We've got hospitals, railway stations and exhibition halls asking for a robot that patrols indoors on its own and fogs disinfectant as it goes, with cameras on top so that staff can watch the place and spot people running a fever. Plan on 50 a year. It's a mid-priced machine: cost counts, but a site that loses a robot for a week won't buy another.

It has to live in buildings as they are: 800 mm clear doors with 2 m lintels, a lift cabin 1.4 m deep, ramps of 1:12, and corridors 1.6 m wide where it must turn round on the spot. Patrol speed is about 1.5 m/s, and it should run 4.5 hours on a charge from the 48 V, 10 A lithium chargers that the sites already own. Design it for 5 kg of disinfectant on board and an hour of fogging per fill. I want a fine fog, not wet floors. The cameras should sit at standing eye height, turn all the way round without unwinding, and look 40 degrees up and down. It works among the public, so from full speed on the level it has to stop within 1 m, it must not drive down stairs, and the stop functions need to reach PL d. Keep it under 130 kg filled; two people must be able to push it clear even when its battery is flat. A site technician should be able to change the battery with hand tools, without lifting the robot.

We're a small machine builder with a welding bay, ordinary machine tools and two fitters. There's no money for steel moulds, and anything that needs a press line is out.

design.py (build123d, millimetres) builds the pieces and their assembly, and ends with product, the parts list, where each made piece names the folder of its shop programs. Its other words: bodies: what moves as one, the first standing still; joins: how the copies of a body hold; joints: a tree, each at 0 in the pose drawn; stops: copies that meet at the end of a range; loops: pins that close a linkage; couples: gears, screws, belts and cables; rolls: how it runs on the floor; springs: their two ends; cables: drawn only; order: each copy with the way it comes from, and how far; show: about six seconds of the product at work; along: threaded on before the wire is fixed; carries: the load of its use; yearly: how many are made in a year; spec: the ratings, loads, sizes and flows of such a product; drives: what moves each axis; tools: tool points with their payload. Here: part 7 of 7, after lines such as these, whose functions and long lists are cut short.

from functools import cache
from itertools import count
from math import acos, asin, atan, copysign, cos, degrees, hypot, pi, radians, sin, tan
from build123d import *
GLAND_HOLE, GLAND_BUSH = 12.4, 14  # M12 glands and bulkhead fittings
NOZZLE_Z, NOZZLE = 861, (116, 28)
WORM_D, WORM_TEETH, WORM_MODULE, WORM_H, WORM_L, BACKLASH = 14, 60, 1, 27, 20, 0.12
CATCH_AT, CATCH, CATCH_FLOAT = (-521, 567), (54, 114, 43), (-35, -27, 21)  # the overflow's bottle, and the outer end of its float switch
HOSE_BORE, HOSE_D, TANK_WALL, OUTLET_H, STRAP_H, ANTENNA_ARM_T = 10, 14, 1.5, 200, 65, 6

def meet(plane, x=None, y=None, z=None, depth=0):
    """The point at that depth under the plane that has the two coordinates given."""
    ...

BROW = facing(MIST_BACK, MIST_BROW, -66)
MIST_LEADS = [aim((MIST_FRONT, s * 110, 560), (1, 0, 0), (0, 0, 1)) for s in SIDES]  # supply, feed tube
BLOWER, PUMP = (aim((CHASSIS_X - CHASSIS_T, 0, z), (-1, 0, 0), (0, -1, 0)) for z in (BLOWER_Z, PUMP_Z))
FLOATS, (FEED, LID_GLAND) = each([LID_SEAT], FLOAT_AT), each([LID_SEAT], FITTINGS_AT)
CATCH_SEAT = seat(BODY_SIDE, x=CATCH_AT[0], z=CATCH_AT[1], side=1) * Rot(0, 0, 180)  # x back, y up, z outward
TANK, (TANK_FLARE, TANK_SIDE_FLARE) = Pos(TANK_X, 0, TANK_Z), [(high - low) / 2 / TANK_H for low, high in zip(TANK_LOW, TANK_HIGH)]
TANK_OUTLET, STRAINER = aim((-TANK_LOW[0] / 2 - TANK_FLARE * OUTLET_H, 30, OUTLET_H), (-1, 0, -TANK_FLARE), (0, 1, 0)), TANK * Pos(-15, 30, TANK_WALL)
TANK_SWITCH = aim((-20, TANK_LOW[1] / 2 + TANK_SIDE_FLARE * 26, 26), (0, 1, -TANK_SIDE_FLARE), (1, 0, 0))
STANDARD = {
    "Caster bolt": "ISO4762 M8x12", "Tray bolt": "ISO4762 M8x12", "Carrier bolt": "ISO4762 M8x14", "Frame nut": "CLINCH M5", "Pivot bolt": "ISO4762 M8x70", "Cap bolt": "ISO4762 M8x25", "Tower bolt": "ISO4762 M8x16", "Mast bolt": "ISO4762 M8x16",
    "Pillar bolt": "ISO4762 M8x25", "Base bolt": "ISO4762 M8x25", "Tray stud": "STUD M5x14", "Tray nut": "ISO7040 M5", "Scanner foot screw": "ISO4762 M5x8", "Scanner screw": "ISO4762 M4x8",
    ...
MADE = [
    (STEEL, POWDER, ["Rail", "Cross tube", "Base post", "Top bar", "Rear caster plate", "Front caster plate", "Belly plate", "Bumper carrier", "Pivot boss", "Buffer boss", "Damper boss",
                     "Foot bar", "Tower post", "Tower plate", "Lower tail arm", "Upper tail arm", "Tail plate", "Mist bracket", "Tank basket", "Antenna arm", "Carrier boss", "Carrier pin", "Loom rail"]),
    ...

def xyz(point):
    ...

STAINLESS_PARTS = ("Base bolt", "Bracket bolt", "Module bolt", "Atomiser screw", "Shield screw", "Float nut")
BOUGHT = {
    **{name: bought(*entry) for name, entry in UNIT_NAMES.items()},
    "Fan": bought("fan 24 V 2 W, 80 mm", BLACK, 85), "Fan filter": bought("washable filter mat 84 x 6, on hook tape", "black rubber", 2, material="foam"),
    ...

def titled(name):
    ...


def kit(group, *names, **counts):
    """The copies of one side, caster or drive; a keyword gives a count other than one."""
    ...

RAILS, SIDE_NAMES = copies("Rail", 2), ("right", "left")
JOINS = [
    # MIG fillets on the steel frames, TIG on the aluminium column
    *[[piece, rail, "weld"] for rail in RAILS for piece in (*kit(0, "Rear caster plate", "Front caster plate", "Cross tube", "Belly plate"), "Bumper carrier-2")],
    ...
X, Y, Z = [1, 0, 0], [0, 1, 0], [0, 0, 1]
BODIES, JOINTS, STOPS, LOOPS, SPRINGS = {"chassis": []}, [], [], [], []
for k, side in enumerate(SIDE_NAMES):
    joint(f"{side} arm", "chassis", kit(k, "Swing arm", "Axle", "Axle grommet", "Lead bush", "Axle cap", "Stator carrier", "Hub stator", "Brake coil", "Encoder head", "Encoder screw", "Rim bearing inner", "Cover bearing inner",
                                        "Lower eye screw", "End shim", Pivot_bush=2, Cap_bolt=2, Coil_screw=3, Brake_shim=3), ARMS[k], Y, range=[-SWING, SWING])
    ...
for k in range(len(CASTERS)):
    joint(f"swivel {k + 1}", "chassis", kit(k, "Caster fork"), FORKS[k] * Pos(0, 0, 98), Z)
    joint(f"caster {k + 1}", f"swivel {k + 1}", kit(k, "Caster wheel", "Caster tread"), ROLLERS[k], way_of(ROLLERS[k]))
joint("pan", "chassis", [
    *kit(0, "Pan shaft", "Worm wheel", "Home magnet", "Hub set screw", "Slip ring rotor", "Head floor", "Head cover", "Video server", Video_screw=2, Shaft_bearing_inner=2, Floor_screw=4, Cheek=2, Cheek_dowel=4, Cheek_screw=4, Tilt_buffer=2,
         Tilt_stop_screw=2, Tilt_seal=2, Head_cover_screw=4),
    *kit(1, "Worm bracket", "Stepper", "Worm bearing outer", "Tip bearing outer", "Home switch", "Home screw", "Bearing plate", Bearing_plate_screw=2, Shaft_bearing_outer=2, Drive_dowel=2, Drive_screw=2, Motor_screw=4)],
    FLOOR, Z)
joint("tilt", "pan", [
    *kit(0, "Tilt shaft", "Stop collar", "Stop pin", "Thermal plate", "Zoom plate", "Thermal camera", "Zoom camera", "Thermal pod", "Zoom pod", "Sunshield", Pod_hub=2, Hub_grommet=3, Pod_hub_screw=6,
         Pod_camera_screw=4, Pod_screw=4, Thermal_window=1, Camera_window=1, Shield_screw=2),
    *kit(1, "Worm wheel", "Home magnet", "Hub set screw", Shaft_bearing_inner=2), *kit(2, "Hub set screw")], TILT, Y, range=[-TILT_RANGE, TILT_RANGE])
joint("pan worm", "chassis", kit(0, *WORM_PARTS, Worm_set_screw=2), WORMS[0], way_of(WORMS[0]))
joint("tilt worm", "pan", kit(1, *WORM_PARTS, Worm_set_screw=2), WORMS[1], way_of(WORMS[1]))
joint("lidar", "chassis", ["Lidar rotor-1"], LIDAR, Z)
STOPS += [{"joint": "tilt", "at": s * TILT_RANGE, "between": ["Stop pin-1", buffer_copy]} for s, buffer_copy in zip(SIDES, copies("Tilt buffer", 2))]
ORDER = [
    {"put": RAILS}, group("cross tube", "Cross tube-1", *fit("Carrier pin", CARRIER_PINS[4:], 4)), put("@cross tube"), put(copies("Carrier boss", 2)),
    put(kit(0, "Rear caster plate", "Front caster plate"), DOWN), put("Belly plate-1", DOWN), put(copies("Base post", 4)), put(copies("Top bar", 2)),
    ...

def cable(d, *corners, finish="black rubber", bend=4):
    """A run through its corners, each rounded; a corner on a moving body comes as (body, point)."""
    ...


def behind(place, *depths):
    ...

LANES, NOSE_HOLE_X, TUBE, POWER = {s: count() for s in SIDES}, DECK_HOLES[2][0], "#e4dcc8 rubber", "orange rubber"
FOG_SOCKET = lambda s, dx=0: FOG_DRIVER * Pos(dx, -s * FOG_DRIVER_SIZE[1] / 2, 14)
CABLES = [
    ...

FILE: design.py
    cable(2.5, *behind(TANK * TANK_SWITCH, -10, -40), (-450, 114, 610), *behind(MIST_LEADS[1] * Pos(0, -3.5), -26, 36), FOG_SOCKET(1, 15) * Pos(0, -50), FOG_SOCKET(1, 15)),
    # The catch bottle's float switch, in series with the tank's
    cable(2, *[CATCH_SEAT * Pos(*CATCH_FLOAT) * Pos(-out, 0, 0) for out in (0, 18)], (-440, 130, 650), *behind(TANK * TANK_SWITCH * Pos(3, 0, 0), -40, -10)),
    # The feed tube, 6 x 4, from the strainer through the pump to the chamber: it stands among the cables
    cable(6, STRAINER * Pos(0, 0, 30), STRAINER * Pos(0, 0, OUTLET_H - TANK_WALL), *behind(TANK * TANK_OUTLET, GLAND_BUSH), finish=TUBE),
    cable(6, *behind(TANK * TANK_OUTLET, -18, -46), (-490, 100, 810), (-455, 110, 720), *behind(MIST_LEADS[1] * Pos(0, 1.5), -26, 36), (-519, 110, 482), PUMP * Pos(-10, 52, 34), PUMP * Pos(-10, 30, 34),
          finish=TUBE),
    cable(6, PUMP * Pos(10, 30, 34), PUMP * Pos(10, 52, 34), (-565, -114, 482), (-565, -114, 776), *behind(FEED, -49, -18), finish=TUBE),
]

product = {
    "name": "Disinfection spraying mobile robot",
    "yearly": 50,
    "pieces": {
        **{name: {"folder": name.lower().replace(" ", "_").replace("-", "_"), "material": material, "finish": finish} for material, finish, names in MADE for name in names},
        **{titled(name): {"bought": size, **({"finish": "stainless steel"} if "7380" in size or name in STAINLESS_PARTS else {})} for name, size in STANDARD.items()},
        **{titled(name): entry for name, entry in BOUGHT.items()},
    },
    "bodies": BODIES,
    "joins": JOINS,
    "joints": JOINTS,
    "stops": STOPS,
    "loops": LOOPS,
    "springs": SPRINGS,
    "couples": [{"follows": f"{name} worm", "drive": name, "ratio": WORM_TEETH, "between": kit(k, "Worm", "Worm wheel")} for k, name in enumerate(("pan", "tilt"))],
    "rolls": {"along": X, "wheels": [[f"{side} wheel", f"Tyre-{k + 1}"] for k, side in enumerate(SIDE_NAMES)] + [[f"caster {k + 1}", f"Caster tread-{k + 1}"] for k in range(4)]},
    "drives": [
        *[{"joint": f"{side} wheel", "by": kit(k, "Hub stator", "Magnet ring"), "rated": 7, "peak": 18, "speed": 780, "brake": True} for k, side in enumerate(SIDE_NAMES)],
        # One stepper and worm for both axes, giving less at the pan's higher speed; the worms lock themselves
        {"joint": "pan", "by": kit(0, "Stepper", "Stepper rotor"), "rated": 4, "peak": 8, "speed": 60},
        {"joint": "tilt", "by": kit(1, "Stepper", "Stepper rotor"), "rated": 8, "peak": 10, "speed": 30},
        {"joint": "lidar", "by": ["Lidar base-1", "Lidar rotor-1"], "rated": 0.02, "peak": 0.05, "speed": 3600},
    ],
    # 48 V, 40 A: battery, main fuse, isolator, then the branch fuses: three converters, the network switch, and the contactor, which feeds both servo drivers (15 A each).
    # The dock's contacts and the charging socket each have a charge relay that the charger's own voltage closes, and a fuse ahead of the isolator:
    # a flat or switched-off robot charges, and an inlet without a charger is dead. The computer reads the battery's gauge by CAN.
    # 24 V, 15 A: the power board, with a fuse for each branch: mist module (6 A), head board (2 A), brakes (1.6 A), fans, lamps, light bars, brake release, safety relay with its sensors.
    # 12 V, 10 A: computer, radio router, lidar, and the amplifier that drives both speakers from the computer's line output. 5 V: sonars and floor sensors, by one fuse and four plugs of the power board.
    # Ten of the switch's twelve ports are used; ring cameras, dome and the head's video server take their power from it, and that server feeds and reads both pods.
    # Each wheel has a motor cable and one for brake and encoder. The head board drives both steppers; the tilt side's leads and the video server's pass the slip ring.
    # Stop buttons, pendant, bumpers, low scanner and drop sensors open the safety relay: it takes the torque off both drivers, drops the contactor, whose mirror contact it watches,
    # and cuts brakes, head board and mist. Only the reset button, wired to the relay itself, closes it after a stop button, a bumper or a drop.
    # From 1.5 m/s the robot stands within 0.8 m: the scanner's field reaches 1.1 m ahead of the bumper, and the drop sensors meet the floor 1.05 m ahead of it.
    # The relay holds it to 0.2 m/s in reverse and when it turns on the spot; at that speed it may back off a pressed bumper.
    # The rear drop sensors meet the floor 0.4 m behind the rear bumper.
    # While the release button is held, the brake release opens both brakes from its own cells, with the drives off, so that a stopped or dead robot can be pushed.
    # The atomiser driver feeds atomiser, blower and pump. The high float switch, a filling catch bottle and an empty tank stop the pump, the low float switch the discs; "fogging" and "tank empty" go to the power board.
    # Both pass opto-couplers in the driver: the board switches the module's minus, which the status lead's common must not bridge.
    "cables": CABLES,
    "order": ORDER,
    "show": [
        {"move": {"roll": 500, "lidar": 1080}, "seconds": 2, "steady": True},
        {"move": {"pan": 120, "tilt": 25, "lidar": 1800}, "seconds": 1.5},
        {"move": {"pan": -90, "tilt": -30, "roll": 800, "lidar": 2880}, "seconds": 2},
        {"move": {"pan": 0, "tilt": 0, "roll": 1000, "lidar": 3600}, "seconds": 1},
    ],
    "tools": [{"on": "Tank-1", "at": xyz(TANK * Pos(0, 0, TANK_WALL)), "payload_kg": 5}],  # all the liquid, though a fifth of it is in the fog chamber
    "carries": [{"on": ["Tank basket-1"], "newtons": 50}],
    "spec": {"grams": 102000, "size": [1240, 670, 1620], "volts": 48, "watts": 300, "run_hours": 4.5,
             "flows": [{"of": "air", "in": xyz(BLOWER * Pos(0, -4, 40)), "out": xyz(meet(BROW, y=0, z=NOZZLE_Z - 8)), "bore": 14}]},
}
